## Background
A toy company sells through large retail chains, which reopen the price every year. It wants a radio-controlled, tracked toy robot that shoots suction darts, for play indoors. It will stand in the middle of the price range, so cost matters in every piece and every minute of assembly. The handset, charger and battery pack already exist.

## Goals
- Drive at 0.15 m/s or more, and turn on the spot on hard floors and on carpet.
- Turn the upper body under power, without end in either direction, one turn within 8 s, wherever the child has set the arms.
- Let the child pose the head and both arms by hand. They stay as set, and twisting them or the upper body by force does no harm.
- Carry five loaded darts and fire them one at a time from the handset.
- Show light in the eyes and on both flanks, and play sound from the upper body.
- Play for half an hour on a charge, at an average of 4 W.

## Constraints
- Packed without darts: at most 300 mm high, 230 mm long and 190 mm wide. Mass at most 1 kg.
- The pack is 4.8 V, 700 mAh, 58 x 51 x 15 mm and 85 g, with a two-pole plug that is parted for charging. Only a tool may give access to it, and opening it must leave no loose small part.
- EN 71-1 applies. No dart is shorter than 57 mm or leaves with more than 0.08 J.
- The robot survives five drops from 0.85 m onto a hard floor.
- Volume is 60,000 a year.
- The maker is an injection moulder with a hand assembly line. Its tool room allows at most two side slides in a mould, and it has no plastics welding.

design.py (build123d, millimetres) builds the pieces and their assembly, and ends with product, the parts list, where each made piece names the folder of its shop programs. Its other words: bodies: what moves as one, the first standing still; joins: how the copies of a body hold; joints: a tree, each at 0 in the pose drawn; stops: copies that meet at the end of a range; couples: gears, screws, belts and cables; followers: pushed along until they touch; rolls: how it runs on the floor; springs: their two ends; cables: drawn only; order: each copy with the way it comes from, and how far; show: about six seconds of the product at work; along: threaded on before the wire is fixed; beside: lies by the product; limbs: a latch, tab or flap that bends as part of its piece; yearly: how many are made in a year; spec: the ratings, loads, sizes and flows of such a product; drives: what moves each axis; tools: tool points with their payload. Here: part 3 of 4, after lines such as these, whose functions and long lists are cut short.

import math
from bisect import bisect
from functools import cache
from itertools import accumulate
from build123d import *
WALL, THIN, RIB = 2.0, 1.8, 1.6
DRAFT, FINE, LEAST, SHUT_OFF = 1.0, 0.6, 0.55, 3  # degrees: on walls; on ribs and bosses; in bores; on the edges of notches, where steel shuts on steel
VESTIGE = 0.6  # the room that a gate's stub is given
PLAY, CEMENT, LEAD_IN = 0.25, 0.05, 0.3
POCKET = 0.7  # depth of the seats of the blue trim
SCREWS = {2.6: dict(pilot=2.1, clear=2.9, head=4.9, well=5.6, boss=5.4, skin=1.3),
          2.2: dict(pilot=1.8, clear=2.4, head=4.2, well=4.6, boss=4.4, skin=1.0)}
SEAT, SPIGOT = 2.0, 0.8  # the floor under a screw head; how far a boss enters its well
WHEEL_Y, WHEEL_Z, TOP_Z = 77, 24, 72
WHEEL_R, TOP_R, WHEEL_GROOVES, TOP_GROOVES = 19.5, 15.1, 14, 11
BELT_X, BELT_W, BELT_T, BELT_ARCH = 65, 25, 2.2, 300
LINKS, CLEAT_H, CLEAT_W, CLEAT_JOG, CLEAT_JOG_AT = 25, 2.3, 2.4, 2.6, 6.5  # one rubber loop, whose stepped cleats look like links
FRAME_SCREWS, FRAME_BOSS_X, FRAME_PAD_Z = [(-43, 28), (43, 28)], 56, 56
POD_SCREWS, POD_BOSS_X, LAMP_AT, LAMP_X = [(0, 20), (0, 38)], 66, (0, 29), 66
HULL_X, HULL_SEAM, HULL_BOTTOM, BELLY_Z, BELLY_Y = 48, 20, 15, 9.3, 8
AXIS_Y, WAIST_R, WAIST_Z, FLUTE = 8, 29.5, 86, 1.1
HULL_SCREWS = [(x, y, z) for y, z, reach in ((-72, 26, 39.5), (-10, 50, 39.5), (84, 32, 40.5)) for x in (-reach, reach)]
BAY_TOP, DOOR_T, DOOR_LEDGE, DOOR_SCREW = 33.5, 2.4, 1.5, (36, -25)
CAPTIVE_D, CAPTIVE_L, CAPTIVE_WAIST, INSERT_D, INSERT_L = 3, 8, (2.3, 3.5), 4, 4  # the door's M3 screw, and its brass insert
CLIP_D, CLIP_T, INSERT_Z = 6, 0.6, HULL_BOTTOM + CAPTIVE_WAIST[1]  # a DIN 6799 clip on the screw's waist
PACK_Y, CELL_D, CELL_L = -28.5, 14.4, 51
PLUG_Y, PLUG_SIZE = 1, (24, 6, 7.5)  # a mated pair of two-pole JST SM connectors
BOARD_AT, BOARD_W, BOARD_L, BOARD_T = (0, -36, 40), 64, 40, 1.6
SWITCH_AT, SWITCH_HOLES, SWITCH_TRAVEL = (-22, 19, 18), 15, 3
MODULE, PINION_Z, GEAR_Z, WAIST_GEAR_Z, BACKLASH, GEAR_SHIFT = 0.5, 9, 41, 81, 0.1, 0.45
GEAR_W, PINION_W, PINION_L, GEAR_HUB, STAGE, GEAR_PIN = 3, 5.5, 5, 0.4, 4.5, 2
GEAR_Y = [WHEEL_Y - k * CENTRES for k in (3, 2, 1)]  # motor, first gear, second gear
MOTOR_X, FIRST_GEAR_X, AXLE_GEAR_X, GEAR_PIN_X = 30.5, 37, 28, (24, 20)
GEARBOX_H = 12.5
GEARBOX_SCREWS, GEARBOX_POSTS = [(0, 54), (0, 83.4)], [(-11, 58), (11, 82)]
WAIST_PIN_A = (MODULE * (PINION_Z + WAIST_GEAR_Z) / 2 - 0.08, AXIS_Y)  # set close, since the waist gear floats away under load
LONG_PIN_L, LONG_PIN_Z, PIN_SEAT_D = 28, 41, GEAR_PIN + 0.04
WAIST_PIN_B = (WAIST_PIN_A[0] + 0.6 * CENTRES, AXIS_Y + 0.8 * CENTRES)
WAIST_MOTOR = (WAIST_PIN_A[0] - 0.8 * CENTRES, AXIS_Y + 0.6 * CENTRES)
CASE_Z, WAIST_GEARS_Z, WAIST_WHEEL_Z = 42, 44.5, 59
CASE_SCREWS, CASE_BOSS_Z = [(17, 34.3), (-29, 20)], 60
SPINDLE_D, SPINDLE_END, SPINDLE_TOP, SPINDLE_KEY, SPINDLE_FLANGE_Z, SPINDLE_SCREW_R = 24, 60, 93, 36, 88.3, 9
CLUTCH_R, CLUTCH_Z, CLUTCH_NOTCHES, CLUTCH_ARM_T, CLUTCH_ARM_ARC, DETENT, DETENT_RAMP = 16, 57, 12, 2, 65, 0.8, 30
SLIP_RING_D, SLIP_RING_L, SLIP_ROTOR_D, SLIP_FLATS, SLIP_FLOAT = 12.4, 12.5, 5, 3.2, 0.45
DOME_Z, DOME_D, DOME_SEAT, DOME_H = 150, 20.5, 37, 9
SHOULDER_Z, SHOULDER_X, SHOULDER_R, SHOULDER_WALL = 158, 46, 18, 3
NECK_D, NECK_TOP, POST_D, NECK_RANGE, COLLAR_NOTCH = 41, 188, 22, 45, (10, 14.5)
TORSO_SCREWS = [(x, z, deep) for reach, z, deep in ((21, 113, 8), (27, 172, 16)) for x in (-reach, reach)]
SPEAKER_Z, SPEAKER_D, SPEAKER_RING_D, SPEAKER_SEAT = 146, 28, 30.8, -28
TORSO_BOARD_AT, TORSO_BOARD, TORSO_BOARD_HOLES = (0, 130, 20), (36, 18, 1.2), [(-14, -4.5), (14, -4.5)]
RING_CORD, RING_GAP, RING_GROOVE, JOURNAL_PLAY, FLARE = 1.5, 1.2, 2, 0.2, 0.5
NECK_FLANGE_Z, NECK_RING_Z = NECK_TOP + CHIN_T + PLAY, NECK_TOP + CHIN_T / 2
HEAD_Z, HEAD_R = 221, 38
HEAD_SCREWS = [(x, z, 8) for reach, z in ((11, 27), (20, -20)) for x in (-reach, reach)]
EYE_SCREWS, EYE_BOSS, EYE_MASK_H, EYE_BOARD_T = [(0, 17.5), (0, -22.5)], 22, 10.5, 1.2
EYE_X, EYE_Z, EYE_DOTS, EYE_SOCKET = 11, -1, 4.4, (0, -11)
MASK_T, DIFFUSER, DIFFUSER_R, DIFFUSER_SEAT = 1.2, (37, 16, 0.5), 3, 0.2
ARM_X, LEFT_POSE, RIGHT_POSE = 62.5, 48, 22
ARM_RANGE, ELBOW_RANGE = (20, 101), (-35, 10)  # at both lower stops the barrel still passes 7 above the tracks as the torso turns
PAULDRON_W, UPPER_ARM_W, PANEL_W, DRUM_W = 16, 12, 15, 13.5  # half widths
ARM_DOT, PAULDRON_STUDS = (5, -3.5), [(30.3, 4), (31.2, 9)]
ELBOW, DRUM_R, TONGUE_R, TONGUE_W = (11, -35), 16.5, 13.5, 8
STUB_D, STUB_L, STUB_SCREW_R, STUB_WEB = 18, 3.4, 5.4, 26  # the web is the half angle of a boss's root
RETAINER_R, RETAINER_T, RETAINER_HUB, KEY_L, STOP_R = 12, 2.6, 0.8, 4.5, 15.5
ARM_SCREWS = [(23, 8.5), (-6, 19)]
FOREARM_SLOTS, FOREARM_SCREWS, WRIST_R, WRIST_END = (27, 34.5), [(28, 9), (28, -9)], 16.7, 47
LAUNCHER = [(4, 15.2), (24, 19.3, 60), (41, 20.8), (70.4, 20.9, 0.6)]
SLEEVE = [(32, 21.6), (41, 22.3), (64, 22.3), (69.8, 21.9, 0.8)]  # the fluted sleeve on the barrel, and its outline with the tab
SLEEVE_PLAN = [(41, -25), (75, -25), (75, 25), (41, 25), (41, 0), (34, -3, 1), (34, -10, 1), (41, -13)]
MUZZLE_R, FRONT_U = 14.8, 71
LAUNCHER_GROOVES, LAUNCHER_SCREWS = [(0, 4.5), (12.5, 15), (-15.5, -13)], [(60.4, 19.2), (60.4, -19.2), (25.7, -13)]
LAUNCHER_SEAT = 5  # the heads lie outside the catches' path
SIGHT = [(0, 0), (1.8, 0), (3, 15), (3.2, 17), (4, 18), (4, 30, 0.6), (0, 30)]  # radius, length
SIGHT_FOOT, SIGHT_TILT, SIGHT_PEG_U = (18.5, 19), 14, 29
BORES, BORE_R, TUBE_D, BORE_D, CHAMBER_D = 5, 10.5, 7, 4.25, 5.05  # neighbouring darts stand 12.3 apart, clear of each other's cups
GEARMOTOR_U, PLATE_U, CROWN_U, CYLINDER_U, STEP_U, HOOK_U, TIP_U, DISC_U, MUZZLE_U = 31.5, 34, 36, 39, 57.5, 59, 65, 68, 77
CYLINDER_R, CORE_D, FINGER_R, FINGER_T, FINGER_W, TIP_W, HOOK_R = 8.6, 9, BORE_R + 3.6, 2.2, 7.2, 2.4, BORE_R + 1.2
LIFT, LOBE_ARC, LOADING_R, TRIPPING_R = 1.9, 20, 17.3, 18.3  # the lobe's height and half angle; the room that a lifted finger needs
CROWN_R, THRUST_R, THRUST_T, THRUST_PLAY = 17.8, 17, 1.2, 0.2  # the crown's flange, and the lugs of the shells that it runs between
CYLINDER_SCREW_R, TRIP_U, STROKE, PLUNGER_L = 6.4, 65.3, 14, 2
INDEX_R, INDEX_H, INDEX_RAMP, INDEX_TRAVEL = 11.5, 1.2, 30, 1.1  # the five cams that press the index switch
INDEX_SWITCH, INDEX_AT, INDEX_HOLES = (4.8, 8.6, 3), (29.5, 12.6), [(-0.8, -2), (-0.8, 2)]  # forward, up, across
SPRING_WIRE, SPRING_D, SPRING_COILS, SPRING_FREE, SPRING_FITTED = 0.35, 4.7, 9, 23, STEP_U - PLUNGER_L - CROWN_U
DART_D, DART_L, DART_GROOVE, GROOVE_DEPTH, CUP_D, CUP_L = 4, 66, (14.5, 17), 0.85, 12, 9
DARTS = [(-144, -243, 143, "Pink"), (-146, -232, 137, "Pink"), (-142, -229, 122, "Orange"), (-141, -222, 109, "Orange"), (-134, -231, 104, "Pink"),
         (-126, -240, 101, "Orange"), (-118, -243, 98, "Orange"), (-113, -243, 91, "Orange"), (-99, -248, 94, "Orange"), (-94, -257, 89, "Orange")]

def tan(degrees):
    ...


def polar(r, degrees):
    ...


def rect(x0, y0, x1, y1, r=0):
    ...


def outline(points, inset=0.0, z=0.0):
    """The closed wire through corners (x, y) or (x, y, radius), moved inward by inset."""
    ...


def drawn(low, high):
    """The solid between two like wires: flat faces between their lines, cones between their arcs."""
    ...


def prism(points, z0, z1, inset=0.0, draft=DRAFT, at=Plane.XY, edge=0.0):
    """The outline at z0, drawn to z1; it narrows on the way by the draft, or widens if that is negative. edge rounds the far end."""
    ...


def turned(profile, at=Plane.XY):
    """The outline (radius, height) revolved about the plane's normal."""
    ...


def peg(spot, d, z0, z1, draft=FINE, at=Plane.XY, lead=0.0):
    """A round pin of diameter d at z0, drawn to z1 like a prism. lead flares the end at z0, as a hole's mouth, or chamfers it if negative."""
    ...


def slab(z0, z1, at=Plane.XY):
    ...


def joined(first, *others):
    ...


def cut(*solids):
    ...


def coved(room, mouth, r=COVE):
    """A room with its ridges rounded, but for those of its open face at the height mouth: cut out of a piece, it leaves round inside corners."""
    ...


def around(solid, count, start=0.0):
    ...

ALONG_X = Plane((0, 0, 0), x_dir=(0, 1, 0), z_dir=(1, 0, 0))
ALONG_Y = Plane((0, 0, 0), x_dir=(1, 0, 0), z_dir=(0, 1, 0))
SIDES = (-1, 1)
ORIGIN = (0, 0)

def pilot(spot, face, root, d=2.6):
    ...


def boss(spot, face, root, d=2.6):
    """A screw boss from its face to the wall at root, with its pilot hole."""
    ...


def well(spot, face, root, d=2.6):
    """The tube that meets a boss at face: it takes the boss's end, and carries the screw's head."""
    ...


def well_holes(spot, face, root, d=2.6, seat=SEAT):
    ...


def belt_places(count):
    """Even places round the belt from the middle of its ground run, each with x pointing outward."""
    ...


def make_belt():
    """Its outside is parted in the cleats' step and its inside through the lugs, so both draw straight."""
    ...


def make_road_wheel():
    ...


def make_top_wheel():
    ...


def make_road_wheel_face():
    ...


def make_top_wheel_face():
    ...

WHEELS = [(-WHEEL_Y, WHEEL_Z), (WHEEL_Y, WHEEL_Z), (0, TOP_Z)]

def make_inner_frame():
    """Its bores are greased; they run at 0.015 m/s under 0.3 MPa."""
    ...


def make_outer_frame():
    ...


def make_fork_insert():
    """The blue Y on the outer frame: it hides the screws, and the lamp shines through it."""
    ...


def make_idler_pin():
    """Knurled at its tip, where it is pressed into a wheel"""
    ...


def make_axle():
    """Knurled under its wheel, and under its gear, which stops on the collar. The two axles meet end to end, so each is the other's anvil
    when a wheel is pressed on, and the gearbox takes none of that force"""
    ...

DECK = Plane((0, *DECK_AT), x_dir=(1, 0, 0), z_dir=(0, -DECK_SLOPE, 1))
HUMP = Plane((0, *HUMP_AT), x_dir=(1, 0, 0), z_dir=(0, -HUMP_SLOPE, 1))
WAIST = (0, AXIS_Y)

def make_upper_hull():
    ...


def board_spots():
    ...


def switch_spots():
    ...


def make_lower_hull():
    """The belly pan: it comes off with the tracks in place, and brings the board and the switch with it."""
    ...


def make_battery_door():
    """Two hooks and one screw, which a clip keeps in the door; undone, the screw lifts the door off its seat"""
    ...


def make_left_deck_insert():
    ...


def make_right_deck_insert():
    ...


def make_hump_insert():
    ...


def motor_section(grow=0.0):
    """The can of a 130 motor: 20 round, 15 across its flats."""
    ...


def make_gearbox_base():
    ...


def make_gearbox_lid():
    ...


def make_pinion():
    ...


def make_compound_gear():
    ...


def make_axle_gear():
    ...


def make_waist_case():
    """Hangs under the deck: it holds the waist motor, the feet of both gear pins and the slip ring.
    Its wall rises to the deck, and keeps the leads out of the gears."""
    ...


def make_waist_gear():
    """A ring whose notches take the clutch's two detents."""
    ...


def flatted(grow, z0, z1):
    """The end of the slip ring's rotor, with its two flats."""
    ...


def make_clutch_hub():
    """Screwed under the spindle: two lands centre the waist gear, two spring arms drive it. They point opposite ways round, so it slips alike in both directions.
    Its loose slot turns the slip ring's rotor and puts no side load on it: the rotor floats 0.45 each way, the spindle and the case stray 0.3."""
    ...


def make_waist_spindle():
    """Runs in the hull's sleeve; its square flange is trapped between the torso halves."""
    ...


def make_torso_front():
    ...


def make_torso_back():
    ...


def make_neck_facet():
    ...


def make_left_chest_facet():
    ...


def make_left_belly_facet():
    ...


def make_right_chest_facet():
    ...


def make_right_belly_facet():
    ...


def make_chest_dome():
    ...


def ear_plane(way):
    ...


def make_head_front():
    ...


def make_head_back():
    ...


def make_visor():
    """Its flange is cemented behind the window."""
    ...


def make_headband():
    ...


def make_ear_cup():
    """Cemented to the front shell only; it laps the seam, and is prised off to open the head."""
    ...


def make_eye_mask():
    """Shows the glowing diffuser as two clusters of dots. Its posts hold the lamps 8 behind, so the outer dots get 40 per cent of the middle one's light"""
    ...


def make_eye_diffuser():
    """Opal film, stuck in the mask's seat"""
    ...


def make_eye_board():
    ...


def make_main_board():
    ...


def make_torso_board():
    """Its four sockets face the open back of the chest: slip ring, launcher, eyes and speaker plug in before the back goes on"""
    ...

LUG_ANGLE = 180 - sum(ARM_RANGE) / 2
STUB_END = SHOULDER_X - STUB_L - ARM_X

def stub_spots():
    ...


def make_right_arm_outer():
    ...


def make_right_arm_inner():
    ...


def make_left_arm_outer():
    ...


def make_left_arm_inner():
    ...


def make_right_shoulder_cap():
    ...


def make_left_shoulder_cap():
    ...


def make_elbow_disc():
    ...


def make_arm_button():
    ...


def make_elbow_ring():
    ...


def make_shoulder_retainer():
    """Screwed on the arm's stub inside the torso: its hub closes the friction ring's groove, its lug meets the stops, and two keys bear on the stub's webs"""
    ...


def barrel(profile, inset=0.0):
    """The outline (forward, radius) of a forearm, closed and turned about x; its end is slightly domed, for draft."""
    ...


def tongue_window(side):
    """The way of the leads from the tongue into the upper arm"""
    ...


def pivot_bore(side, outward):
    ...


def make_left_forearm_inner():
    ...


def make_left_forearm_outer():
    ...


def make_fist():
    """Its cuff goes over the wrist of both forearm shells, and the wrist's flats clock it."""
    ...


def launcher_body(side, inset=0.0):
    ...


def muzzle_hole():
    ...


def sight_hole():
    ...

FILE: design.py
def launcher_half(side):
    """The right forearm: its outer half is on the side 1. Lugs before and behind the crown's flange take the cylinder's thrust."""
    rib = lambda x0, y0, x1, y1: prism(rect(x0, y0, x1, y1), 0, side * 25, draft=-FINE)
    gearmotor = prism(rect(0, -6, 40, 6), -side, side * 5.05, -0.08, FINE)  # an N20 gearmotor, 12 x 10
    inside = [rib(x, -8, x + 1.2, 8) - gearmotor for x in (GEARMOTOR_U - 8.3, GEARMOTOR_U - 1.8)]
    inside += [rib(TRIP_U - 1.6, -25, TRIP_U - 0.3, 25) - peg(ORIGIN, 2 * TRIPPING_R, HOOK_U, DISC_U, 0, ALONG_X),
               *(rib(TRIP_U - 1, way * 17, FRONT_U - 1, way * 25) for way in SIDES)]
    inside += [rib(x, way * THRUST_R, x + THRUST_T, way * 25) for x in (CROWN_U - THRUST_PLAY - THRUST_T, CYLINDER_U + THRUST_PLAY) for way in SIDES]
    holes = [(INDEX_AT[0] + x, INDEX_AT[1] + y) for x, y in INDEX_HOLES]
    inside.append(prism(rect(holes[0][0] - 0.85, holes[0][1] - 1.2, holes[0][0] + 0.85, 25), side * (INDEX_SWITCH[2] / 2 + CEMENT), side * 25, draft=-FINE))
    fingers = peg(ORIGIN, 2 * LOADING_R, CROWN_U, TIP_U, 0, ALONG_X)
    inside += [((boss if side > 0 else well)(spot, 0, side * 25, 2.2) & slab(-side * (spot[0] < CROWN_U), side * 30)) - fingers
               for spot in LAUNCHER_SCREWS]
    with BuildPart() as shell:
        add(launcher_body(side))
        add((barrel(SLEEVE) & prism(SLEEVE_PLAN, 0, side * 25)).cut(*(prism(rect(30, y0, 80, y1), side * 5, side * 30, draft=-FINE)
            for y0, y1 in LAUNCHER_GROOVES)))
        cut(coved(launcher_body(side, THIN), -side), pivot_bore(side, side > 0), tongue_window(side), muzzle_hole(), sight_hole())
        stub = prism(rect(TRIP_U - 2, -17 - VESTIGE, FRONT_U, 17 + VESTIGE), -side, side * 1.8, draft=FINE)  # room for the trip ring's gate
        add([(solid - stub) & barrel(LAUNCHER, THIN / 2) for solid in inside])
        add(prism(rect(GEARMOTOR_U - 25.9, -5, GEARMOTOR_U - 24.5, 5), side * 3, side * (TONGUE_W - 1), draft=-FINE))
        if side > 0:
            cut(*(pilot(spot, 0, 6, 2.2) for spot in LAUNCHER_SCREWS if spot[0] > CROWN_U))
            add([peg(spot, 1.4, INDEX_SWITCH[2] / 2 + 1, -0.8, 0) for spot in holes])  # the index switch sits on two pegs, between a rib of each shell
        else:
            cut(*(hole for spot in LAUNCHER_SCREWS for hole in well_holes(spot, 0, -25, 2.2, LAUNCHER_SEAT)))
            half = SCREWS[2.2]["head"] / 2  # the front wells run out through the sleeve, and leave no feather edge
            cut(*(prism(rect(x - half, y, x + half, 2 * y), -LAUNCHER_SEAT, -25, draft=-FINE) for x, y in LAUNCHER_SCREWS if x > CROWN_U))
    return shell.part


def make_right_forearm_outer():
    return launcher_half(1)


def make_right_forearm_inner():
    return launcher_half(-1)


def sight_plane():
    return Plane((*SIGHT_FOOT, 0), x_dir=(0, 0, 1), z_dir=(*polar(1, SIGHT_TILT), 0))


def sight_bore():
    return peg(ORIGIN, 3.6, SIGHT[-1][1] + 8, 13, 1)


def make_sight():
    """It has z along its tube."""
    from_forearm = sight_plane().location.inverse()
    with BuildPart() as sight:
        add(turned(SIGHT))
        add(prism([(24, 17), (39, 17), (39, 22.5), (24, 20)], -1.5, 1.5, draft=0).moved(from_forearm))
        cut(barrel(LAUNCHER, -CEMENT).moved(from_forearm),
            peg(ORIGIN, 2 * (SLEEVE[1][1] + CEMENT), SLEEVE[1][0] - CEMENT, FRONT_U, 0, ALONG_X).moved(from_forearm), sight_bore())
        add(peg((SIGHT_PEG_U, 0), 3, 20.5, 17.5, 0, ALONG_Y).moved(from_forearm))
    return sight.part


# ======== Launcher: these pieces have z along the forearm

BORE = (BORE_R, 0)
LOBE_AT = 180 / BORES
PLATE_SCREWS = [polar(CYLINDER_SCREW_R, 360 * k / BORES + LOBE_AT) for k in (0, 2)]


def hook_slot():
    """It narrows faster beyond the chamber's step, where the two pins that form a bore shut on each other."""
    plan, start = rect(BORE_R, -1.6, FINGER_R + 1, 1.6), CYLINDER_U - 1
    return joined(prism(plan, start, STEP_U, draft=FINE), prism(plan, STEP_U, HOOK_U + 2.6, (STEP_U - start) * tan(FINE), SHUT_OFF))


def hook_window():
    """The opening behind a hook, through which it is moulded; its three free sides lean, as steel shuts on steel there."""
    finger = prism(rect(0, -5, FINGER_R + 0.25, 5), HOOK_U, CROWN_U - 1, draft=-FINE)
    return prism(rect(HOOK_R - 0.4, -1.08, FINGER_R + 1, 1.08), HOOK_U, CROWN_U - 1, draft=-SHUT_OFF) & finger


def make_cylinder():
    """Five tubes: the springs and plungers lie in their wider rear parts, and each has a slot for its catch. The disc runs in the muzzle."""
    with BuildPart() as cylinder:
        add([peg(ORIGIN, 2 * CYLINDER_R, CYLINDER_U, DISC_U, -FINE), *around(peg(BORE, TUBE_D + 0.35, CYLINDER_U, DISC_U, -FINE), BORES)])
        add(peg(ORIGIN, 2 * FINGER_R - 1, CYLINDER_U, DISC_U, -FINE), mode=Mode.INTERSECT)
        add(peg(ORIGIN, 2 * MUZZLE_R - 0.3, DISC_U, DISC_U + 2.3, 0))
        add([peg(ORIGIN, 5, DISC_U + 1, DISC_U + 4, 10),
             *around(turned([(0, DISC_U + 1), (TUBE_D / 2 + 0.3, DISC_U + 1), (TUBE_D / 2 + 0.1, MUZZLE_U - 2.5), (TUBE_D / 2 - 0.1, MUZZLE_U - 2.3),
                             (TUBE_D / 2 - 0.2, MUZZLE_U), (0, MUZZLE_U)], Plane((*BORE, 0))), BORES)])
        cut(*around(peg(BORE, CHAMBER_D, STEP_U, CYLINDER_U, -LEAST), BORES),
            *around(peg(BORE, BORE_D + 2 * (MUZZLE_U - STEP_U) * tan(LEAST), MUZZLE_U, STEP_U, LEAST, lead=0.2), BORES))
        cut(*around(hook_slot(), BORES), peg(ORIGIN, CORE_D, CYLINDER_U, DISC_U + 0.3))
        cut(*(pilot(spot, CYLINDER_U, CYLINDER_U + 8, 2.2) for spot in PLATE_SCREWS))
    return cylinder.part


def make_catch_crown():
    """Five tapered spring fingers: each hook drops into a dart's groove, and each tip rides over the trip ring's lobe.
    Its flange keeps the cylinder in the barrel, and the cams at their distance from the index switch."""
    outer = FINGER_R + FINGER_T
    root, tip = outline(rect(FINGER_R, -FINGER_W / 2, outer, FINGER_W / 2), 0, CYLINDER_U), outline(rect(FINGER_R + 0.25, -TIP_W / 2, outer - 0.25, TIP_W / 2), 0, TIP_U)
    finger = drawn(root, tip) - prism(rect(10, -3, FINGER_R + 0.8, 3), HOOK_U + 2.6, TIP_U + 1, draft=0)
    hook = prism([(FINGER_R + 0.6, HOOK_U), (HOOK_R, HOOK_U), (HOOK_R, HOOK_U + 0.6), (HOOK_R + 1.4, HOOK_U + 2), (FINGER_R + 0.6, HOOK_U + 2)], -1,
                 1, draft=0, at=Plane.XZ)
    with BuildPart() as crown:
        add([peg(ORIGIN, 2 * CROWN_R, CROWN_U, CYLINDER_U, 0), *around(finger, BORES), *around(hook, BORES)])
        cut(*around(peg(BORE, CHAMBER_D, CROWN_U, CYLINDER_U, 0), BORES), *around(hook_window(), BORES), peg(ORIGIN, CORE_D - 0.1, CROWN_U, CYLINDER_U, 0))
        cut(*(peg(spot, SCREWS[2.2]["clear"], CROWN_U, CYLINDER_U, 0) for spot in PLATE_SCREWS))
    return crown.part


def make_rear_plate():
    """Seats the five springs; its hub is pressed on the gearmotor's D shaft, 3 with a flat at 2.5.
    A cam on its back presses the index switch whenever the lobe lies midway between two catches."""
    foot = 0.5 + INDEX_H / tan(INDEX_RAMP)
    cam = prism([(-foot, PLATE_U), (-0.5, PLATE_U - INDEX_H), (0.5, PLATE_U - INDEX_H), (foot, PLATE_U)], INDEX_R - 1.5, INDEX_R + 1.5, draft=0, at=ALONG_X)
    with BuildPart() as plate:
        add([peg(ORIGIN, 2 * FINGER_R + 1, PLATE_U, CROWN_U, 0), peg(ORIGIN, CORE_D - 0.2, CROWN_U, GEARMOTOR_U + 10), *around(cam, BORES, 90)])
        with BuildSketch(Plane.XY.offset(PLATE_U)):
            Circle(1.48)
            with Locations((0, 1.98)):
                Rectangle(4, 2, mode=Mode.SUBTRACT)
            with Locations(*PLATE_SCREWS):
                Circle(SCREWS[2.2]["clear"] / 2)
        extrude(amount=10, mode=Mode.SUBTRACT)
    return plate.part


def make_trip_ring():
    """Lies behind the muzzle, with room round the disc for the stub of its gate; its one lobe lifts each finger in turn."""
    inner, rest = FINGER_R + 0.05, FINGER_R + 0.8
    ramp = [polar(rest - 0.15 + (LIFT + 0.15) * k / 3, -LOBE_ARC + (LOBE_ARC - 2) * k / 3) for k in range(4)]
    lobe = [polar(10, -LOBE_ARC), *ramp, *((x, -y) for x, y in ramp[::-1]), polar(10, LOBE_ARC)]
    with BuildPart() as ring:
        with BuildSketch(Plane.XY.offset(TRIP_U)):
            Circle(TRIPPING_R + 0.6)
            Rectangle(50, 33.6, mode=Mode.INTERSECT)
        extrude(amount=3.2)
        add(prism(lobe, TRIP_U, HOOK_U + 3.4, draft=0))
        cut(peg(ORIGIN, 2 * inner, HOOK_U, FRONT_U, 0), peg(ORIGIN, 2 * (MUZZLE_R + VESTIGE), DISC_U - 0.2, FRONT_U, 0))
    return ring.part


def make_plunger():
    """Its stem guides the spring, and meets the rear plate just after the dart is caught."""
    with BuildPart() as plunger:
        with BuildSketch():
            Circle(CHAMBER_D / 2 - 0.13)
        extrude(amount=PLUNGER_L)
        add(peg(ORIGIN, SPRING_D - 2 * SPRING_WIRE - 0.3, 0, CROWN_U + STROKE + PLUNGER_L - STEP_U, 1))
    return plunger.part


def make_dart_spring():
    """The room that its coils take, with no dart loaded; 0.2 N/mm."""
    with BuildPart() as spring:
        with BuildSketch():
            Circle(SPRING_D / 2)
            Circle(SPRING_D / 2 - SPRING_WIRE, mode=Mode.SUBTRACT)
        extrude(amount=SPRING_FITTED)
    return spring.part


DART_BARB = [(1.2, 0), (1.2, 2.8), (1.45, 3), (1, 5), (0, 5)]


def make_dart_shaft():
    r, (first, last) = DART_D / 2, DART_GROOVE
    with BuildPart() as shaft:
        with BuildSketch(Plane.XZ):
            Polygon((0, 0), (r - 0.5, 0), (r, 0.6), (r, first), (r - GROOVE_DEPTH, first), (r - GROOVE_DEPTH, last), (r, last + 0.6), (r, DART_L - 5),
                    *((x, DART_L - 5 + z) for x, z in DART_BARB), align=None)
        revolve(axis=Axis.Z)
    return shaft.part


def make_dart_cup():
    """Moulded over the shaft's barb."""
    r, rim = DART_D / 2, CUP_D / 2
    with BuildPart() as cup:
        add(turned([(r + 0.4, 0), (r + 0.6, 5, 2), (rim - 1.4, 6.6, 5), (rim, CUP_L), (rim - 0.7, CUP_L), (rim - 2.1, 7.4, 4), (0, 6.4),
                    *DART_BARB[::-1]]))
    return cup.part


# ======== Bought parts, to their catalogue sizes

def make_screw(d, length):
    head, high = SCREWS[d]["head"] / 2, 0.83 * d
    with BuildPart() as screw:
        add(turned([(0, -length), (0.1 * d, -length), (d / 2, 0.8 * d - length), (d / 2, 0), (head, 0), (head, 0.48 * d), (0.67 * head, high),
                    (0, high)]))
        with BuildSketch(Plane.XY.offset(high)):
            Rectangle(d, 0.22 * d)
            Rectangle(0.22 * d, d)
        extrude(amount=-0.4 * d, mode=Mode.SUBTRACT)
    return screw.part


def make_captive_screw():
    waist, waist_l = CAPTIVE_WAIST
    with BuildPart() as screw:
        add(turned([(0, -CAPTIVE_L), (CAPTIVE_D / 2, -CAPTIVE_L), (CAPTIVE_D / 2, -waist_l), (waist / 2, -waist_l), (waist / 2, 0), (2.8, 0), (2.8, 2.4, 1.2),
                    (0, 2.4)]))
        with BuildSketch(Plane.XY.offset(2.4)):
            Rectangle(CAPTIVE_D, 0.7)
            Rectangle(0.7, CAPTIVE_D)
        extrude(amount=-1.4, mode=Mode.SUBTRACT)
    return screw.part


def make_door_clip():
    waist = CAPTIVE_WAIST[0]
    with BuildPart() as clip:
        with BuildSketch():
            Circle(CLIP_D / 2)
            Circle(waist / 2, mode=Mode.SUBTRACT)
            Rectangle(CLIP_D, 0.85 * waist, align=(Align.MIN, Align.CENTER), mode=Mode.SUBTRACT)
        extrude(amount=CLIP_T)
    return clip.part


def make_door_insert():
    with BuildPart() as insert:
        with BuildSketch():
            Circle(INSERT_D / 2)
            Circle(CAPTIVE_D / 2, mode=Mode.SUBTRACT)
        extrude(amount=-INSERT_L)
    return insert.part


def make_dowel(length):
    with BuildPart() as dowel:
        Cylinder(GEAR_PIN / 2, length, align=(Align.CENTER, Align.CENTER, Align.MIN))
        chamfer(dowel.edges().filter_by(GeomType.CIRCLE), 0.2)
    return dowel.part


def make_friction_ring(bore):
    with BuildPart() as ring:
        Torus((bore + RING_CORD) / 2, RING_CORD / 2)
    return ring.part


def make_motor():
    with BuildPart() as motor:
        add([motor_section()(-25, 0), peg(ORIGIN, 10, -27, -25, 0), peg(ORIGIN, 6, 0, 1.6, 0)])
        cut(peg(ORIGIN, 2.05, -24, 2, 0))
    return motor.part


def make_motor_shaft():
    with BuildPart() as shaft:
        add(peg(ORIGIN, 2, -23.95, 9.5, 0))
    return shaft.part


def make_gearmotor():
    with BuildPart() as motor:
        add([prism(rect(-6, -5, 6, 5), -9, 0, draft=0), peg(ORIGIN, 12, -24, -9, 0) & prism(rect(-7, -5, 7, 5), -24, -9, draft=0),
             peg(ORIGIN, 4, 0, 0.7, 0)])
        cut(peg(ORIGIN, 3.05, -6, 1, 0))
    return motor.part


def make_gearmotor_shaft():
    with BuildPart() as shaft:
        add(peg(ORIGIN, 3, -5.95, 10, 0))
        cut(prism(rect(-2, 1, 2, 2), 2, 10, draft=0))
    return shaft.part


def make_slip_ring():
    with BuildPart() as capsule:
        add(peg(ORIGIN, SLIP_RING_D, 0, SLIP_RING_L, 0))
        cut(peg(ORIGIN, SLIP_ROTOR_D + 0.05, 2, SLIP_RING_L, 0))
    return capsule.part


def make_slip_ring_rotor():
    with BuildPart() as rotor:
        add([peg(ORIGIN, SLIP_ROTOR_D, 2.05, SLIP_RING_L, 0), flatted(0, SLIP_RING_L, SLIP_RING_L + 5)])
    return rotor.part

def make_switch():
    with BuildPart() as switch:
        add([prism(rect(-9.8, -2.9, 9.8, 2.9), 0, 0.5, draft=0), prism(rect(-5.2, -2.9, 5.2, 2.9), 0, 5.5, draft=0),
             *(prism(rect(x - 0.3, -1, x + 0.3, 1), 5, 8.5, draft=0) for x in (-3, 0, 3))])
        cut(*(peg((way * SWITCH_HOLES / 2, 0), 2.3, 0, 1, 0) for way in SIDES),
            prism(rect(-1.5 - SWITCH_TRAVEL / 2, -1.55, 1.5 + SWITCH_TRAVEL / 2, 1.55), 0, 3.05, draft=0),
            prism(rect(-1.5 - SWITCH_TRAVEL / 2, -2.25, 1.5 + SWITCH_TRAVEL / 2, 2.25), 0.95, 3.05, draft=0))
    return switch.part


def make_switch_knob():
    with BuildPart() as knob:
        add([prism(rect(-1.5, -1.5, 1.5, 1.5), -10, 1, draft=0), prism(rect(-1.5, -2.2, 1.5, 2.2), 1, 3, draft=0)])
    return knob.part


def index_axis():
    """The index switch's button, in the forearm: it has z forward, from the face of the cams' plate."""
    return Plane((PLATE_U, INDEX_R, 0), x_dir=(0, 1, 0), z_dir=(1, 0, 0))


def make_index_switch():
    with BuildPart() as switch:
        with Locations(INDEX_AT):
            Box(*INDEX_SWITCH)
            with Locations((-INDEX_SWITCH[0] / 2 - 1, 0)), GridLocations(0, 3, 1, 3):
                Box(2, 0.8, 0.3)
            with Locations(*INDEX_HOLES):
                Cylinder(0.8, INDEX_SWITCH[2], mode=Mode.SUBTRACT)
        cut(peg(ORIGIN, 1.65, -4.2, 0, 0, index_axis()))
    return switch.part


def make_index_button():
    with BuildPart() as button:
        add(turned([(0, -4), (0.8, -4), (0.8, -INDEX_H, 0.7), (0, -INDEX_H)], index_axis()))
    return button.part


def make_battery_pack():
    with BuildPart() as pack:
        with BuildSketch(Plane.XZ):
            with GridLocations(CELL_D, 0, 4, 1):
                Circle(CELL_D / 2)
            Rectangle(3 * CELL_D, CELL_D - 3)
        extrude(amount=CELL_L / 2, both=True)
    return pack.part


def make_pack_connector():
    length, width, height = PLUG_SIZE
    with BuildPart() as connector:
        Box(length, width, height)
        fillet(connector.edges().filter_by(Axis.X), 0.6)
    return connector.part


def make_speaker():
    with BuildPart() as speaker:
        add(turned([(0, 1.2), (SPEAKER_D / 2 - 1.5, 0.3), (SPEAKER_D / 2 - 1.5, 0), (SPEAKER_D / 2, 0), (SPEAKER_D / 2, 2), (8, 3), (8, 5.5),
                    (0, 5.5)]))
    return speaker.part


def make_lamp():
    with BuildPart() as lamp:
        add([turned([(0, 0), (1.9, 0), (1.9, 1), (1.5, 1), (1.5, 5.2, 1.4), (0, 5.2)]), prism(rect(-1.5, -0.25, 1.5, 0.25), -4, 0, draft=0)])
    return lamp.part


# ======== Places

TORSO = Location(Plane((0, AXIS_Y, 0), x_dir=(1, 0, 0), z_dir=(0, -1, 0)))
HEAD = TORSO * Pos(0, HEAD_Z, 0)
GEARBOX_AT = Pos(0, 0, WHEEL_Z)
LEFT, RIGHT = 1, -1
TRACKS = (LEFT, RIGHT)
FLIP, FORWARD = Rot(180, 0, 0), Rot(0, 90, 0)


def track(way, y=0.0, z=0.0):
    """A place on the left or the right track, with z outward."""
    return Location(Plane((0, y, z), x_dir=(0, way, 0), z_dir=(way, 0, 0)))


def wheel_place(way, y, z):
    """A wheel, turned so that a groove takes the belt's nearest lug."""
    toward = Vector(way * y, z) + Vector(way * y, z - WHEEL_Z).normalized() * WHEEL_R
    lug = min((place.position for place in belt_places(2 * LINKS)), key=lambda p: (p - toward).length)
    return track(way, y, z) * Rot(0, 0, math.degrees(math.atan2(lug.Y - z, lug.X - way * y)))


def arm(way):
    return Location(Plane((way * ARM_X, AXIS_Y, SHOULDER_Z), x_dir=(0, -1, 0), z_dir=(-1, 0, 0))) * Rot(0, 0,
        LEFT_POSE if way == LEFT else RIGHT_POSE)


def forearm(way):
    return arm(way) * Pos(*ELBOW)


def face_of(side, z):
    """A place on an arm's face, with z out of that face."""
    return Pos(0, 0, side * z) * (FLIP if side < 0 else Location())


MUZZLE = forearm(RIGHT) * FORWARD
BORE_PLACES = [MUZZLE * Rot(0, 0, 360 * k / BORES) * Pos(*BORE) for k in range(BORES)]


def meshed(place, driver, teeth_of_driver, count):
    """The place of a gear of count teeth, turned about its z into mesh with the placed driver."""
    seen = lambda a, b: math.degrees(math.atan2(*tuple((a.inverse() * b).position)[1::-1]))
    alike = 1 if (place.inverse() * driver).z_axis.direction.Z > 0 else -1
    return place * Rot(0, 0, seen(place, driver) + 180 / count + alike * seen(driver, place) * teeth_of_driver / count)


def track_gears(way):
    """Places of the motor, its pinion, the two compound gears and the axle gear."""
    inward = lambda y, x: track(way, y, WHEEL_Z) * Pos(0, 0, x) * FLIP
    motor = track(way, GEAR_Y[0], WHEEL_Z) * Pos(0, 0, MOTOR_X) * Rot(0, 0, 90)
    pinion = motor * Pos(0, 0, 2.8)
    first = meshed(inward(GEAR_Y[1], FIRST_GEAR_X), pinion, PINION_Z, GEAR_Z)
    second = meshed(inward(GEAR_Y[2], FIRST_GEAR_X - STAGE), first, PINION_Z, GEAR_Z)
    return motor, pinion, first, second, meshed(inward(WHEEL_Y, AXLE_GEAR_X), second, PINION_Z, GEAR_Z)


def waist_gears():
    """Places of the motor, its pinion, the three compound gears and the waist gear."""
    places = [Pos(*WAIST, WAIST_WHEEL_Z)]
    for spot, height, count in ((WAIST_PIN_A, 2 * STAGE, WAIST_GEAR_Z), (WAIST_PIN_B, STAGE, GEAR_Z), (WAIST_PIN_A, 0, GEAR_Z),
                                (WAIST_MOTOR, -0.3, GEAR_Z)):
        places.insert(0, meshed(Pos(*spot, WAIST_GEARS_Z + height), places[0], count, PINION_Z))
    return [Pos(*WAIST_MOTOR, CASE_Z), *places]


def dart_place(x, y, heading):
    tilt = math.degrees(math.atan((CUP_D - DART_D) / 2 / (DART_L - 5 + CUP_L - 0.6)))
    return Pos(x, y, DART_D / 2 - 0.03) * Rot(0, 0, heading) * Rot(0, 90 - tilt, 0)


def screwed(frame, spot, face, way, seat=SEAT):
    """A screw whose head lies on the side way of a boss's face."""
    return frame * Pos(*spot, face + way * seat) * (FLIP if way < 0 else Location())


WORLD = Location()
TORSO_BOARD_PLACE = TORSO * Pos(TORSO_BOARD_AT) * Rot(0, 180, 0)
LONG_SCREWS = {  # 2.6 x 8
    "hull": [screwed(WORLD, (x, y), z, -1) for x, y, z in HULL_SCREWS],
    "gearbox": [screwed(GEARBOX_AT, spot, 0, -1) for spot in GEARBOX_SCREWS],
    "gearbox posts": [screwed(GEARBOX_AT, spot, GEARBOX_H, -1) for spot in GEARBOX_POSTS],
    "waist case": [screwed(WORLD, spot, CASE_BOSS_Z, -1) for spot in CASE_SCREWS],
    **{f"{name} inner frame": [screwed(track(way), spot, FRAME_BOSS_X, 1) for spot in FRAME_SCREWS]
       for name, way in (("left", LEFT), ("right", RIGHT))},
    **{f"{name} outer frame": [screwed(track(way), spot, POD_BOSS_X, 1) for spot in POD_SCREWS] for name, way in (("left", LEFT), ("right", RIGHT))},
    "torso": [screwed(TORSO, (x, y), z, -1) for x, y, z in TORSO_SCREWS],
    "head": [screwed(HEAD, (x, y), z, -1) for x, y, z in HEAD_SCREWS],
    **{f"{name} arm": [screwed(arm(way), spot, 0, way) for spot in (*ARM_SCREWS, ELBOW)] for name, way in (("left", LEFT), ("right", RIGHT))}}
SHORT_SCREWS = {  # 2.2 x 6.5
    "board": [Pos(*spot, BOARD_AT[2] + BOARD_T) for spot in board_spots()],
    "switch": [Pos(*spot, SWITCH_AT[2] + 0.5) for spot in switch_spots()],
    "left forearm": [screwed(forearm(LEFT), spot, 0, 1) for spot in FOREARM_SCREWS],
    "torso board": [TORSO_BOARD_PLACE * Pos(*spot, TORSO_BOARD[2]) for spot in TORSO_BOARD_HOLES]}
SLIM_SCREWS = {  # 2.2 x 9.5
    "clutch": [Pos(way * SPINDLE_SCREW_R, AXIS_Y, CLUTCH_Z) * FLIP for way in SIDES],
    "right forearm": [screwed(forearm(RIGHT), spot, 0, -1, LAUNCHER_SEAT) for spot in LAUNCHER_SCREWS],
    "cylinder": [MUZZLE * Pos(*spot, PLATE_U) * FLIP for spot in PLATE_SCREWS],
    **{f"{name} retainer": [arm(way) * Pos(*spot) * face_of(way, RETAINER_T + RETAINER_HUB - STUB_END) for spot in stub_spots()]
       for name, way in (("left", LEFT), ("right", RIGHT))}}
EYE_BOARD_SCREWS = {"eyes": [HEAD * Pos(*spot, EYE_BOSS - EYE_MASK_H - EYE_BOARD_T) * FLIP for spot in EYE_SCREWS]}  # 2.2 x 16
PACK_PLUG = (0, PLUG_Y, HULL_BOTTOM + DOOR_T + PLUG_SIZE[2] / 2)
DART_CUP = Pos(0, 0, DART_L - 5)

if __name__ == "__main__":
    inner_frame, outer_frame, fork_insert, belt = make_inner_frame(), make_outer_frame(), make_fork_insert(), make_belt()
    road_wheel, road_face, top_wheel, top_face = make_road_wheel(), make_road_wheel_face(), make_top_wheel(), make_top_wheel_face()
    idler_pin, axle, lamp, ear_cup = make_idler_pin(), make_axle(), make_lamp(), make_ear_cup()
    motor, motor_shaft, pinion, compound_gear, axle_gear = make_motor(), make_motor_shaft(), make_pinion(), make_compound_gear(), make_axle_gear()
    elbow_disc, arm_button, elbow_ring = make_elbow_disc(), make_arm_button(), make_elbow_ring()
    retainer, arm_ring = make_shoulder_retainer(), make_friction_ring(STUB_D)
    plunger, dart_spring, dart_shaft, dart_cup, gear_pin = make_plunger(), make_dart_spring(), make_dart_shaft(), make_dart_cup(), make_dowel(16)
    long_screw, short_screw, slim_screw, long_pin = make_screw(2.6, 8), make_screw(2.2, 6.5), make_screw(2.2, 9.5), make_dowel(LONG_PIN_L)
    eye_screw = make_screw(2.2, 16)
    trains = [*(track_gears(way) for way in TRACKS), waist_gears()]
    road_places = [wheel_place(way, y, WHEEL_Z) for way in TRACKS for y in (WHEEL_Y, -WHEEL_Y)]
    top_places = [wheel_place(way, 0, TOP_Z) for way in TRACKS]
    assembly = Compound(children=[
        WORLD * make_upper_hull(),  # Upper hull-1
        WORLD * make_lower_hull(),  # Lower hull-1
        WORLD * make_battery_door(),  # Battery door-1
        Pos(*DOOR_SCREW, HULL_BOTTOM) * FLIP * make_captive_screw(),  # Door screw-1
        Pos(*DOOR_SCREW, HULL_BOTTOM + DOOR_T) * make_door_clip(),  # Door clip-1
        Pos(*DOOR_SCREW, INSERT_Z) * FLIP * make_door_insert(),  # Door insert-1
        DECK.location * make_left_deck_insert(),  # Left deck insert-1
        DECK.location * make_right_deck_insert(),  # Right deck insert-1
        HUMP.location * make_hump_insert(),  # Hump insert-1
        Pos(0, PACK_Y, HULL_BOTTOM + DOOR_T + CELL_D / 2) * make_battery_pack(),  # Battery pack-1
        Pos(PACK_PLUG) * make_pack_connector(),  # Pack connector-1
        Pos(BOARD_AT) * make_main_board(),  # Main board-1
        Pos(SWITCH_AT) * make_switch(),  # Switch-1
        Pos(SWITCH_AT) * Pos(SWITCH_TRAVEL / 2, 0, 0) * make_switch_knob(),  # Switch knob-1
        GEARBOX_AT * make_gearbox_base(),  # Gearbox base-1
        GEARBOX_AT * make_gearbox_lid(),  # Gearbox lid-1
        *[train[0] * motor for train in trains],  # Motor
        *[train[0] * motor_shaft for train in trains],  # Motor shaft
        *[train[1] * pinion for train in trains],  # Pinion
        *[place * compound_gear for train in trains for place in train[2:-1]],  # Compound gear
        *[train[-1] * axle_gear for train in trains[:2]],  # Axle gear
        *[track(way, y, WHEEL_Z) * Pos(0, 0, x) * gear_pin for way in TRACKS for y, x in zip(GEAR_Y[1:], GEAR_PIN_X)],  # Gear pin
        *[Pos(*spot, LONG_PIN_Z) * long_pin for spot in (WAIST_PIN_A, WAIST_PIN_B)],  # Long gear pin
        WORLD * make_waist_case(),  # Waist case-1
        trains[2][-1] * make_waist_gear(),  # Waist gear-1
        Pos(*WAIST) * make_clutch_hub(),  # Clutch hub-1
        Pos(*WAIST) * make_waist_spindle(),  # Waist spindle-1
        Pos(*WAIST, CASE_Z + WALL) * make_slip_ring(),  # Slip ring-1
        Pos(*WAIST, CASE_Z + WALL) * make_slip_ring_rotor(),  # Slip ring rotor-1
        *[track(way) * inner_frame for way in TRACKS],  # Inner frame
        *[track(way) * outer_frame for way in TRACKS],  # Outer frame
        *[track(way) * fork_insert for way in TRACKS],  # Fork insert
        *[track(way) * Pos(*LAMP_AT, LAMP_X) * lamp for way in TRACKS],  # Side lamp
        *[track(way, WHEEL_Y, WHEEL_Z) * axle for way in TRACKS],  # Axle
        *[track(way, y, z) * idler_pin for way in TRACKS for y, z in WHEELS[::2]],  # Idler pin
        *[place * road_wheel for place in road_places],  # Road wheel
        *[place * road_face for place in road_places],  # Road wheel face
        *[place * top_wheel for place in top_places],  # Top wheel
        *[place * top_face for place in top_places],  # Top wheel face
        *[Pos(way * BELT_X, 0, 0) * track(LEFT) * belt for way in TRACKS],  # Belt
        TORSO * make_torso_front(),  # Torso front-1
        TORSO * make_torso_back(),  # Torso back-1
        TORSO * make_neck_facet(),  # Neck facet-1
        TORSO * make_left_chest_facet(),  # Left chest facet-1
        TORSO * make_right_chest_facet(),  # Right chest facet-1
        TORSO * make_left_belly_facet(),  # Left belly facet-1
        TORSO * make_right_belly_facet(),  # Right belly facet-1
        TORSO * Pos(0, DOME_Z, DOME_SEAT + CEMENT) * make_chest_dome(),  # Chest dome-1
        TORSO * Pos(0, SPEAKER_Z, SPEAKER_SEAT) * make_speaker(),  # Speaker-1
        TORSO_BOARD_PLACE * make_torso_board(),  # Torso board-1
        Pos(*WAIST, NECK_RING_Z) * make_friction_ring(POST_D),  # Neck friction ring-1
        HEAD * make_head_front(),  # Head front-1
        HEAD * make_head_back(),  # Head back-1
        HEAD * make_visor(),  # Visor-1
        HEAD * make_eye_mask(),  # Eye mask-1
        HEAD * Pos(0, EYE_Z, EYE_BOSS - MASK_T + DIFFUSER_SEAT - CEMENT - DIFFUSER[2]) * Rot(0, 0, 90) * make_eye_diffuser(),  # Eye diffuser-1
        HEAD * Pos(0, 0, EYE_BOSS - EYE_MASK_H - EYE_BOARD_T) * make_eye_board(),  # Eye board-1
        HEAD * make_headband(),  # Headband-1
        *[HEAD * ear_plane(way).location * ear_cup for way in TRACKS],  # Ear cup
        arm(LEFT) * make_left_arm_outer(),  # Left arm outer-1
        arm(LEFT) * make_left_arm_inner(),  # Left arm inner-1
        arm(RIGHT) * make_right_arm_outer(),  # Right arm outer-1
        arm(RIGHT) * make_right_arm_inner(),  # Right arm inner-1
        arm(LEFT) * make_left_shoulder_cap(),  # Left shoulder cap-1
        arm(RIGHT) * make_right_shoulder_cap(),  # Right shoulder cap-1
        *[arm(way) * Rot(0, 0, LUG_ANGLE) * face_of(way, RETAINER_HUB - STUB_END) * retainer for way in TRACKS],  # Shoulder retainer
        *[arm(way) * face_of(way, -STUB_END - RING_GROOVE / 2) * arm_ring for way in TRACKS],  # Friction ring
        *[forearm(way) * face_of(way, TONGUE_W + RING_GAP / 2) * arm_ring for way in TRACKS],  # Friction ring
        *[forearm(way) * face_of(side * way, DRUM_W + CEMENT) * elbow_disc for way in TRACKS for side in SIDES],  # Elbow disc
        *[forearm(way) * face_of(-way, DRUM_W + CEMENT) * arm_button for way in TRACKS],  # Arm button
        *[arm(way) * Pos(*ARM_DOT) * face_of(-way, PANEL_W - POCKET + CEMENT) * arm_button for way in TRACKS],  # Arm button
        *[forearm(way) * face_of(way, DRUM_W + CEMENT) * elbow_ring for way in TRACKS],  # Elbow ring
        forearm(LEFT) * make_left_forearm_outer(),  # Left forearm outer-1
        forearm(LEFT) * make_left_forearm_inner(),  # Left forearm inner-1
        forearm(LEFT) * FORWARD * make_fist(),  # Fist-1
        forearm(RIGHT) * make_right_forearm_outer(),  # Right forearm outer-1
        forearm(RIGHT) * make_right_forearm_inner(),  # Right forearm inner-1
        forearm(RIGHT) * sight_plane().location * make_sight(),  # Sight-1
        MUZZLE * Pos(0, 0, GEARMOTOR_U) * Rot(0, 0, 90) * make_gearmotor(),  # Gearmotor-1
        MUZZLE * Pos(0, 0, GEARMOTOR_U) * make_gearmotor_shaft(),  # Gearmotor shaft-1
        forearm(RIGHT) * make_index_switch(),  # Index switch-1
        forearm(RIGHT) * make_index_button(),  # Index button-1
        MUZZLE * make_rear_plate(),  # Rear plate-1
        MUZZLE * make_catch_crown(),  # Catch crown-1
        MUZZLE * make_cylinder(),  # Cylinder-1
        MUZZLE * Rot(0, 0, 180) * make_trip_ring(),  # Trip ring-1
        *[place * Pos(0, 0, STEP_U - PLUNGER_L) * plunger for place in BORE_PLACES],  # Plunger
        *[place * Pos(0, 0, CROWN_U) * dart_spring for place in BORE_PLACES],  # Dart spring
        *[dart_place(*dart[:3]) * dart_shaft for dart in DARTS],  # Dart shaft
        *[dart_place(*dart[:3]) * DART_CUP * dart_cup for dart in DARTS if dart[3] == "Pink"],  # Pink dart cup
        *[dart_place(*dart[:3]) * DART_CUP * dart_cup for dart in DARTS if dart[3] == "Orange"],  # Orange dart cup
        *[place * long_screw for places in LONG_SCREWS.values() for place in places],  # Long screw
        *[place * short_screw for places in SHORT_SCREWS.values() for place in places],  # Short screw
        *[place * slim_screw for places in SLIM_SCREWS.values() for place in places],  # Slim screw
        *[place * eye_screw for place in EYE_BOARD_SCREWS["eyes"]],  # Eye screw
    ])


# ======== Product

WHITE, BLUE, BLACK = "#f3f2f5 plastic", "#1c45d2 plastic", "#18181a plastic"
MOULDED = {
    ("ABS", WHITE): ["Upper hull", "Lower hull", "Battery door", "Outer frame", "Torso front", "Torso back", "Head front", "Head back",
                     "Left arm outer", "Left arm inner",
                     "Right arm outer", "Right arm inner", "Elbow disc", "Left forearm outer", "Left forearm inner", "Right forearm outer",
                     "Right forearm inner"],
    ("ABS", BLUE): ["Left deck insert", "Right deck insert", "Hump insert", "Neck facet", "Left chest facet", "Right chest facet", "Left belly facet",
                    "Right belly facet",
                    "Chest dome", "Headband", "Ear cup", "Left shoulder cap", "Right shoulder cap", "Arm button", "Elbow ring", "Sight"],
    ("ABS", BLACK): ["Gearbox base", "Gearbox lid", "Waist case", "Inner frame", "Road wheel", "Top wheel", "Eye mask", "Fist", "Cylinder"],
    ("ABS", "chrome"): ["Road wheel face", "Top wheel face"],
    ("PC", "#5f8cf0 plastic"): ["Fork insert"],
    ("PC", "#111114 plastic"): ["Visor"],
    ("acetal (POM)", "#efeadb plastic"): ["Compound gear", "Clutch hub", "Waist spindle", "Shoulder retainer", "Rear plate", "Catch crown",
                                          "Plunger"],
    ("PA6", "#e6dfc4 plastic"): ["Pinion", "Axle gear", "Waist gear", "Trip ring"],
    ("PP", BLACK): ["Dart shaft"],
    ("TPE", "#2b2b2e rubber"): ["Belt"]}
MOTOR_NAME, GEARMOTOR_NAME = "DC motor 130 size, 4.5 V 2 W, 9000 rpm, knurled shaft, with 100 nF suppressor", "N20 geared DC motor 298:1, 4.5 V 0.5 W"
SLIP_RING_NAME, SWITCH_NAME = "capsule slip ring 12.4 mm, 8 x 1 A, rotor with drive flats", "panel slide switch 3 A, holes 15, knob 10"
INDEX_NAME = "subminiature micro switch 8.6 x 4.8 x 3, pin plunger, 0.3 A"


def folder(name):
    return name.lower().replace(" ", "_")


pieces = {
    **{name: {"folder": folder(name), "material": material, "finish": finish} for (material, finish), names in MOULDED.items() for name in names},
    "Pink dart cup": {"folder": "dart_cup", "material": "TPE", "finish": "#ff4fd0 rubber"},
    "Orange dart cup": {"folder": "dart_cup", "material": "TPE", "finish": "#ff7a45 rubber"},
    "Axle": {"folder": "axle", "material": "cold-heading steel C10C", "finish": "zinc steel"},
    "Idler pin": {"folder": "idler_pin", "material": "cold-heading steel C10C", "finish": "zinc steel"},
    "Dart spring": {"folder": "dart_spring", "material": "spring steel", "finish": "steel"},
    "Main board": {"folder": "main_board", "material": "FR4", "finish": "green plastic"},
    "Eye board": {"folder": "eye_board", "material": "FR4", "finish": "green plastic"},
    "Torso board": {"folder": "torso_board", "material": "FR4", "finish": "green plastic"},
    "Eye diffuser": {"folder": "eye_diffuser", "material": "PC", "finish": "#f6f6f2 plastic"},
    "Motor": {"bought": MOTOR_NAME, "material": "steel", "finish": "zinc steel", "grams": 16},
    "Motor shaft": {"bought": MOTOR_NAME, "material": "steel", "finish": "steel", "grams": 0.8},
    "Gearmotor": {"bought": GEARMOTOR_NAME, "material": "steel", "finish": "zinc steel", "grams": 9},
    "Gearmotor shaft": {"bought": GEARMOTOR_NAME, "material": "steel", "finish": "steel", "grams": 0.8},
    "Slip ring": {"bought": SLIP_RING_NAME, "material": "ABS", "finish": BLACK, "grams": 4},
    "Slip ring rotor": {"bought": SLIP_RING_NAME, "material": "ABS", "finish": BLACK, "grams": 2},
    "Switch": {"bought": SWITCH_NAME, "material": "steel", "finish": "zinc steel", "grams": 1},
    "Switch knob": {"bought": SWITCH_NAME, "material": "PA6", "finish": BLACK, "grams": 0.2},
    "Index switch": {"bought": INDEX_NAME, "material": "PA6", "finish": BLACK, "grams": 0.25},
    "Index button": {"bought": INDEX_NAME, "material": "acetal (POM)", "finish": WHITE, "grams": 0.02},
    "Door screw": {"bought": "captive screw M3x8, cross-recess pan head, waist 2.3", "material": "steel", "finish": "zinc steel", "grams": 0.7,
                   "threads": [{"male": True, "d": CAPTIVE_D, "pitch": 0.5, "from": [0, 0, -CAPTIVE_WAIST[1]], "to": [0, 0, -CAPTIVE_L]}]},
    "Door clip": {"bought": "DIN6799 2.3"},
    "Door insert": {"bought": "INSERT M3x4"},
    "Battery pack": {"bought": "NiCd battery pack 4 x AA, 4.8 V 700 mAh, with keyed plug", "material": "PVC", "finish": "#f0d81e plastic",
                     "grams": 85},
    "Pack connector": {"bought": "JST SM 2-pole connector pair, keyed and latched, 3 A", "material": "PA6", "finish": BLACK, "grams": 1},
    "Speaker": {"bought": "speaker 28 mm, 8 ohm 0.5 W", "material": "steel", "finish": "zinc steel", "grams": 6},
    "Side lamp": {"bought": "LED 3", "finish": "clear"},
    "Gear pin": {"bought": "ISO2338 2x16"},
    "Long gear pin": {"bought": "ISO2338 2x28"},
    "Friction ring": {"bought": "ORING 18x1.5"},
    "Neck friction ring": {"bought": "ORING 22x1.5"},
    "Long screw": {"bought": "TAPPING 2.6x8"},
    "Short screw": {"bought": "TAPPING 2.2x6.5"},
    "Slim screw": {"bought": "TAPPING 2.2x9.5"},
    "Eye screw": {"bought": "TAPPING 2.2x16"}}


def copies(name, *numbers):
    return [f"{name}-{n}" for n in numbers or (1,)]


def firsts(*names):
    return [f"{name}-1" for name in names]


def point(place, *spot):
    return [round(v, 3) for v in (place * Pos(*spot)).position]


def heading(place, *way):
    return [round(v, 5) for v in (place * Pos(*way)).position - place.position]


screws = {}
for kind, sets in (("Long screw", LONG_SCREWS), ("Short screw", SHORT_SCREWS), ("Slim screw", SLIM_SCREWS), ("Eye screw", EYE_BOARD_SCREWS)):
    numbers = iter(range(1, 99))
    screws |= {name: {f"{kind}-{next(numbers)}": place for place in places} for name, places in sets.items()}

X, Y, Z = [1, 0, 0], [0, 1, 0], [0, 0, 1]
DOWN, AHEAD, RAISE = [0, 0, -1], [0, -1, 0], [-1, 0, 0]
HANDS = (("left", LEFT, 1), ("right", RIGHT, 2))
FIVE = range(1, BORES + 1)
FACETS = firsts("Neck facet", "Left chest facet", "Right chest facet", "Left belly facet", "Right belly facet", "Chest dome")
CUPS = [f"{dart[3]} dart cup-{sum(other[3] == dart[3] for other in DARTS[:k + 1])}" for k, dart in enumerate(DARTS)]
SHAFTS = copies("Dart shaft", *range(1, len(DARTS) + 1))
ALONG_BARREL, BEHIND_BARREL = heading(MUZZLE, 0, 0, 1), heading(MUZZLE, 0, 0, -1)

bodies = {"hull": firsts("Upper hull", "Lower hull"), "switch": firsts("Switch knob"),
          "torso": [*firsts("Torso front", "Torso back", "Speaker", "Neck friction ring", "Waist spindle", "Clutch hub", "Waist gear",
                            "Slip ring rotor", "Torso board"), *FACETS, *screws["torso"], *screws["clutch"], *screws["torso board"]],
          "head": [*firsts("Head front", "Head back", "Visor", "Eye mask", "Eye diffuser", "Eye board", "Headband"), *copies("Ear cup", 1, 2), *screws["head"],
                   *screws["eyes"]],
          "left forearm": [*firsts("Left forearm outer", "Left forearm inner", "Fist"), *screws["left forearm"]],
          "right forearm": [*firsts("Right forearm outer", "Right forearm inner", "Sight", "Gearmotor", "Trip ring", "Index switch"), *screws["right forearm"]],
          "index button": firsts("Index button"),
          "cylinder": [*firsts("Cylinder", "Catch crown", "Rear plate", "Gearmotor shaft"), *screws["cylinder"]],
          **{f"plunger {k}": copies("Plunger", k) for k in FIVE}}
joints, stops, couples, drives, joins = [], [], [], [], []


def hinge(name, on, moves, at, axis, **more):
    joints.append({"name": name, "type": "hinge", "on": on, "moves": moves, "at": list(at), "axis": axis, **more})


def gear_train(output, wheel, wheel_teeth, stages, axis):
    """Hinges and couples from a driven joint back to its motor: stages are (name, place, copies with the gear first)."""
    for name, place, parts in stages:
        bodies[name] = parts
        hinge(name, "hull", name, point(place, 0, 0, 0), axis)
        couples.append({"follows": name, "drive": output, "ratio": -wheel_teeth / PINION_Z, "between": [parts[0], wheel]})
        output, wheel, wheel_teeth = name, parts[0], GEAR_Z


def rotor(n):
    joins.append([f"Pinion-{n}", f"Motor shaft-{n}", "press"])
    return [f"Pinion-{n}", f"Motor shaft-{n}"]


for hand_name, way, n in HANDS:
    Hand, rear, front, places = hand_name.title(), 2 * n - 1, 2 * n, track_gears(way)
    # Track: 1 mN m at 9000 rpm through 94.5 to 1 at 70 per cent gives 0.066 N m at 95 rpm, 0.21 m/s, and 0.18 N m at the driver's limit of 0.9 A.
    # A turn on the spot asks 0.063 N m on a smooth floor (friction 0.5), 0.10 on a grippy one (0.8) and 0.15 on carpet (1.2).
    bodies[f"{hand_name} drive wheel"] = [f"Road wheel-{rear}", f"Road wheel face-{rear}", f"Axle-{n}", f"Axle gear-{n}"]
    hinge(f"{hand_name} track", "hull", f"{hand_name} drive wheel", (way * BELT_X, WHEEL_Y, WHEEL_Z), X)
    drives.append({"joint": f"{hand_name} track", "by": [f"Motor-{n}", f"Motor shaft-{n}"], "rated": 0.066, "peak": 0.18, "speed": 570})
    gear_train(f"{hand_name} track", f"Axle gear-{n}", GEAR_Z, [(f"{hand_name} second gear", places[3], copies("Compound gear", front)),
                                                                (f"{hand_name} first gear", places[2], copies("Compound gear", rear)),
                                                                (f"{hand_name} rotor", places[0], rotor(n))], X)
    for name, wheel_name, number, pin, spot in (("front idler", "Road wheel", front, rear, WHEELS[0]),
                                                ("top idler", "Top wheel", n, front, WHEELS[2])):
        bodies[f"{hand_name} {name}"] = parts = [f"{wheel_name}-{number}", f"{wheel_name} face-{number}", f"Idler pin-{pin}"]
        hinge(f"{hand_name} {name}", "hull", f"{hand_name} {name}", (way * BELT_X, *spot), X)
        couples.append({"follows": f"{hand_name} {name}", "drive": f"{hand_name} track", "between": [parts[0], f"Road wheel-{rear}"],
                        "belt": f"Belt-{n}"})
        joins += [[parts[1], parts[0], "glue"], [parts[2], parts[0], "press"]]
    joins += [[f"Road wheel face-{rear}", f"Road wheel-{rear}", "glue"], [f"Axle-{n}", f"Road wheel-{rear}", "press"],
              [f"Axle-{n}", f"Axle gear-{n}", "press"],
              [f"Fork insert-{n}", f"Outer frame-{n}", "glue"], [f"Side lamp-{n}", f"Inner frame-{n}", "glue"],
              [f"{Hand} deck insert-1", "Upper hull-1", "glue"]]

places = waist_gears()
hinge("waist", "hull", "torso", (*WAIST, WAIST_Z), Z)
drives.append({"joint": "waist", "by": ["Motor-3", "Motor shaft-3"], "rated": 0.15, "peak": 0.2, "speed": 63})
gear_train("waist", "Waist gear-1", WAIST_GEAR_Z,
           [*((f"waist gear {k}", places[k + 1], copies("Compound gear", k + 4)) for k in (3, 2, 1)), ("waist rotor", places[0], rotor(3))], Z)
# The neck's ring is greased and holds 0.1 N m; those of the arms are dry and hold 0.5 N m, against 0.05 N m of weight
hinge("neck", "torso", "head", (*WAIST, NECK_TOP), Z, range=[-NECK_RANGE, NECK_RANGE], holds_by=["Neck friction ring-1", "Head front-1"])
stops += [{"joint": "neck", "at": way * NECK_RANGE, "between": ["Head front-1", "Torso back-1"]} for way in SIDES]

for hand_name, way, n in HANDS:
    Hand, pose = hand_name.title(), LEFT_POSE if way == LEFT else RIGHT_POSE
    outer, inner, discs = f"{Hand} arm outer-1", f"{Hand} arm inner-1", copies("Elbow disc", 2 * n - 1, 2 * n)
    bodies[f"{hand_name} arm"] = [outer, inner, f"{Hand} shoulder cap-1", f"Shoulder retainer-{n}", *copies("Friction ring", n, n + 2), *discs,
                                  *copies("Arm button", n, n + 2),
                                  f"Elbow ring-{n}", *screws[f"{hand_name} arm"], *screws[f"{hand_name} retainer"]]
    hinge(f"{hand_name} shoulder", "torso", f"{hand_name} arm", point(arm(way), 0, 0, 0), RAISE, range=[a - pose for a in ARM_RANGE],
          holds_by=[f"Friction ring-{n}", "Torso front-1"])
    hinge(f"{hand_name} elbow", f"{hand_name} arm", f"{hand_name} forearm", point(forearm(way), 0, 0, 0), RAISE, range=list(ELBOW_RANGE),
          holds_by=[f"Friction ring-{n + 2}", f"{Hand} forearm inner-1"])
    stops += [{"joint": f"{hand_name} shoulder", "at": a - pose, "between": [f"Shoulder retainer-{n}", "Torso front-1"]} for a in ARM_RANGE]
    stops += [{"joint": f"{hand_name} elbow", "at": a, "between": [f"{Hand} forearm outer-1", outer]} for a in ELBOW_RANGE]
    joins += [[discs[0], outer, "glue"], [discs[1], inner, "glue"], [f"Arm button-{n}", discs[0], "glue"], [f"Elbow ring-{n}", discs[1], "glue"],
              [f"Arm button-{n + 2}", outer, "glue"],
              [f"{Hand} shoulder cap-1", outer, "glue"], [f"Ear cup-{n}", "Head front-1", "glue"]]

# Launcher: a dart cocks its own spring to 3.4 N and 0.027 J, and a hook drops 0.8 into its groove. The lobe lifts the hook 1.5 with 0.06 N m,
# and the dart leaves at 6.5 m/s. A shot runs the motor until the next cam presses the index switch, 8 degrees before the middle of a window of
# 24 degrees in which all five catches lie slack, and brakes it within 3 more. At power-on an open switch sends the cylinder back to its last cam.
hinge("launcher", "right forearm", "cylinder", point(MUZZLE, 0, 0, DISC_U), ALONG_BARREL)
drives.append({"joint": "launcher", "by": ["Gearmotor-1", "Gearmotor shaft-1"], "rated": 0.06, "peak": 0.16, "speed": 180})
springs, limbs, followers = [], [], []
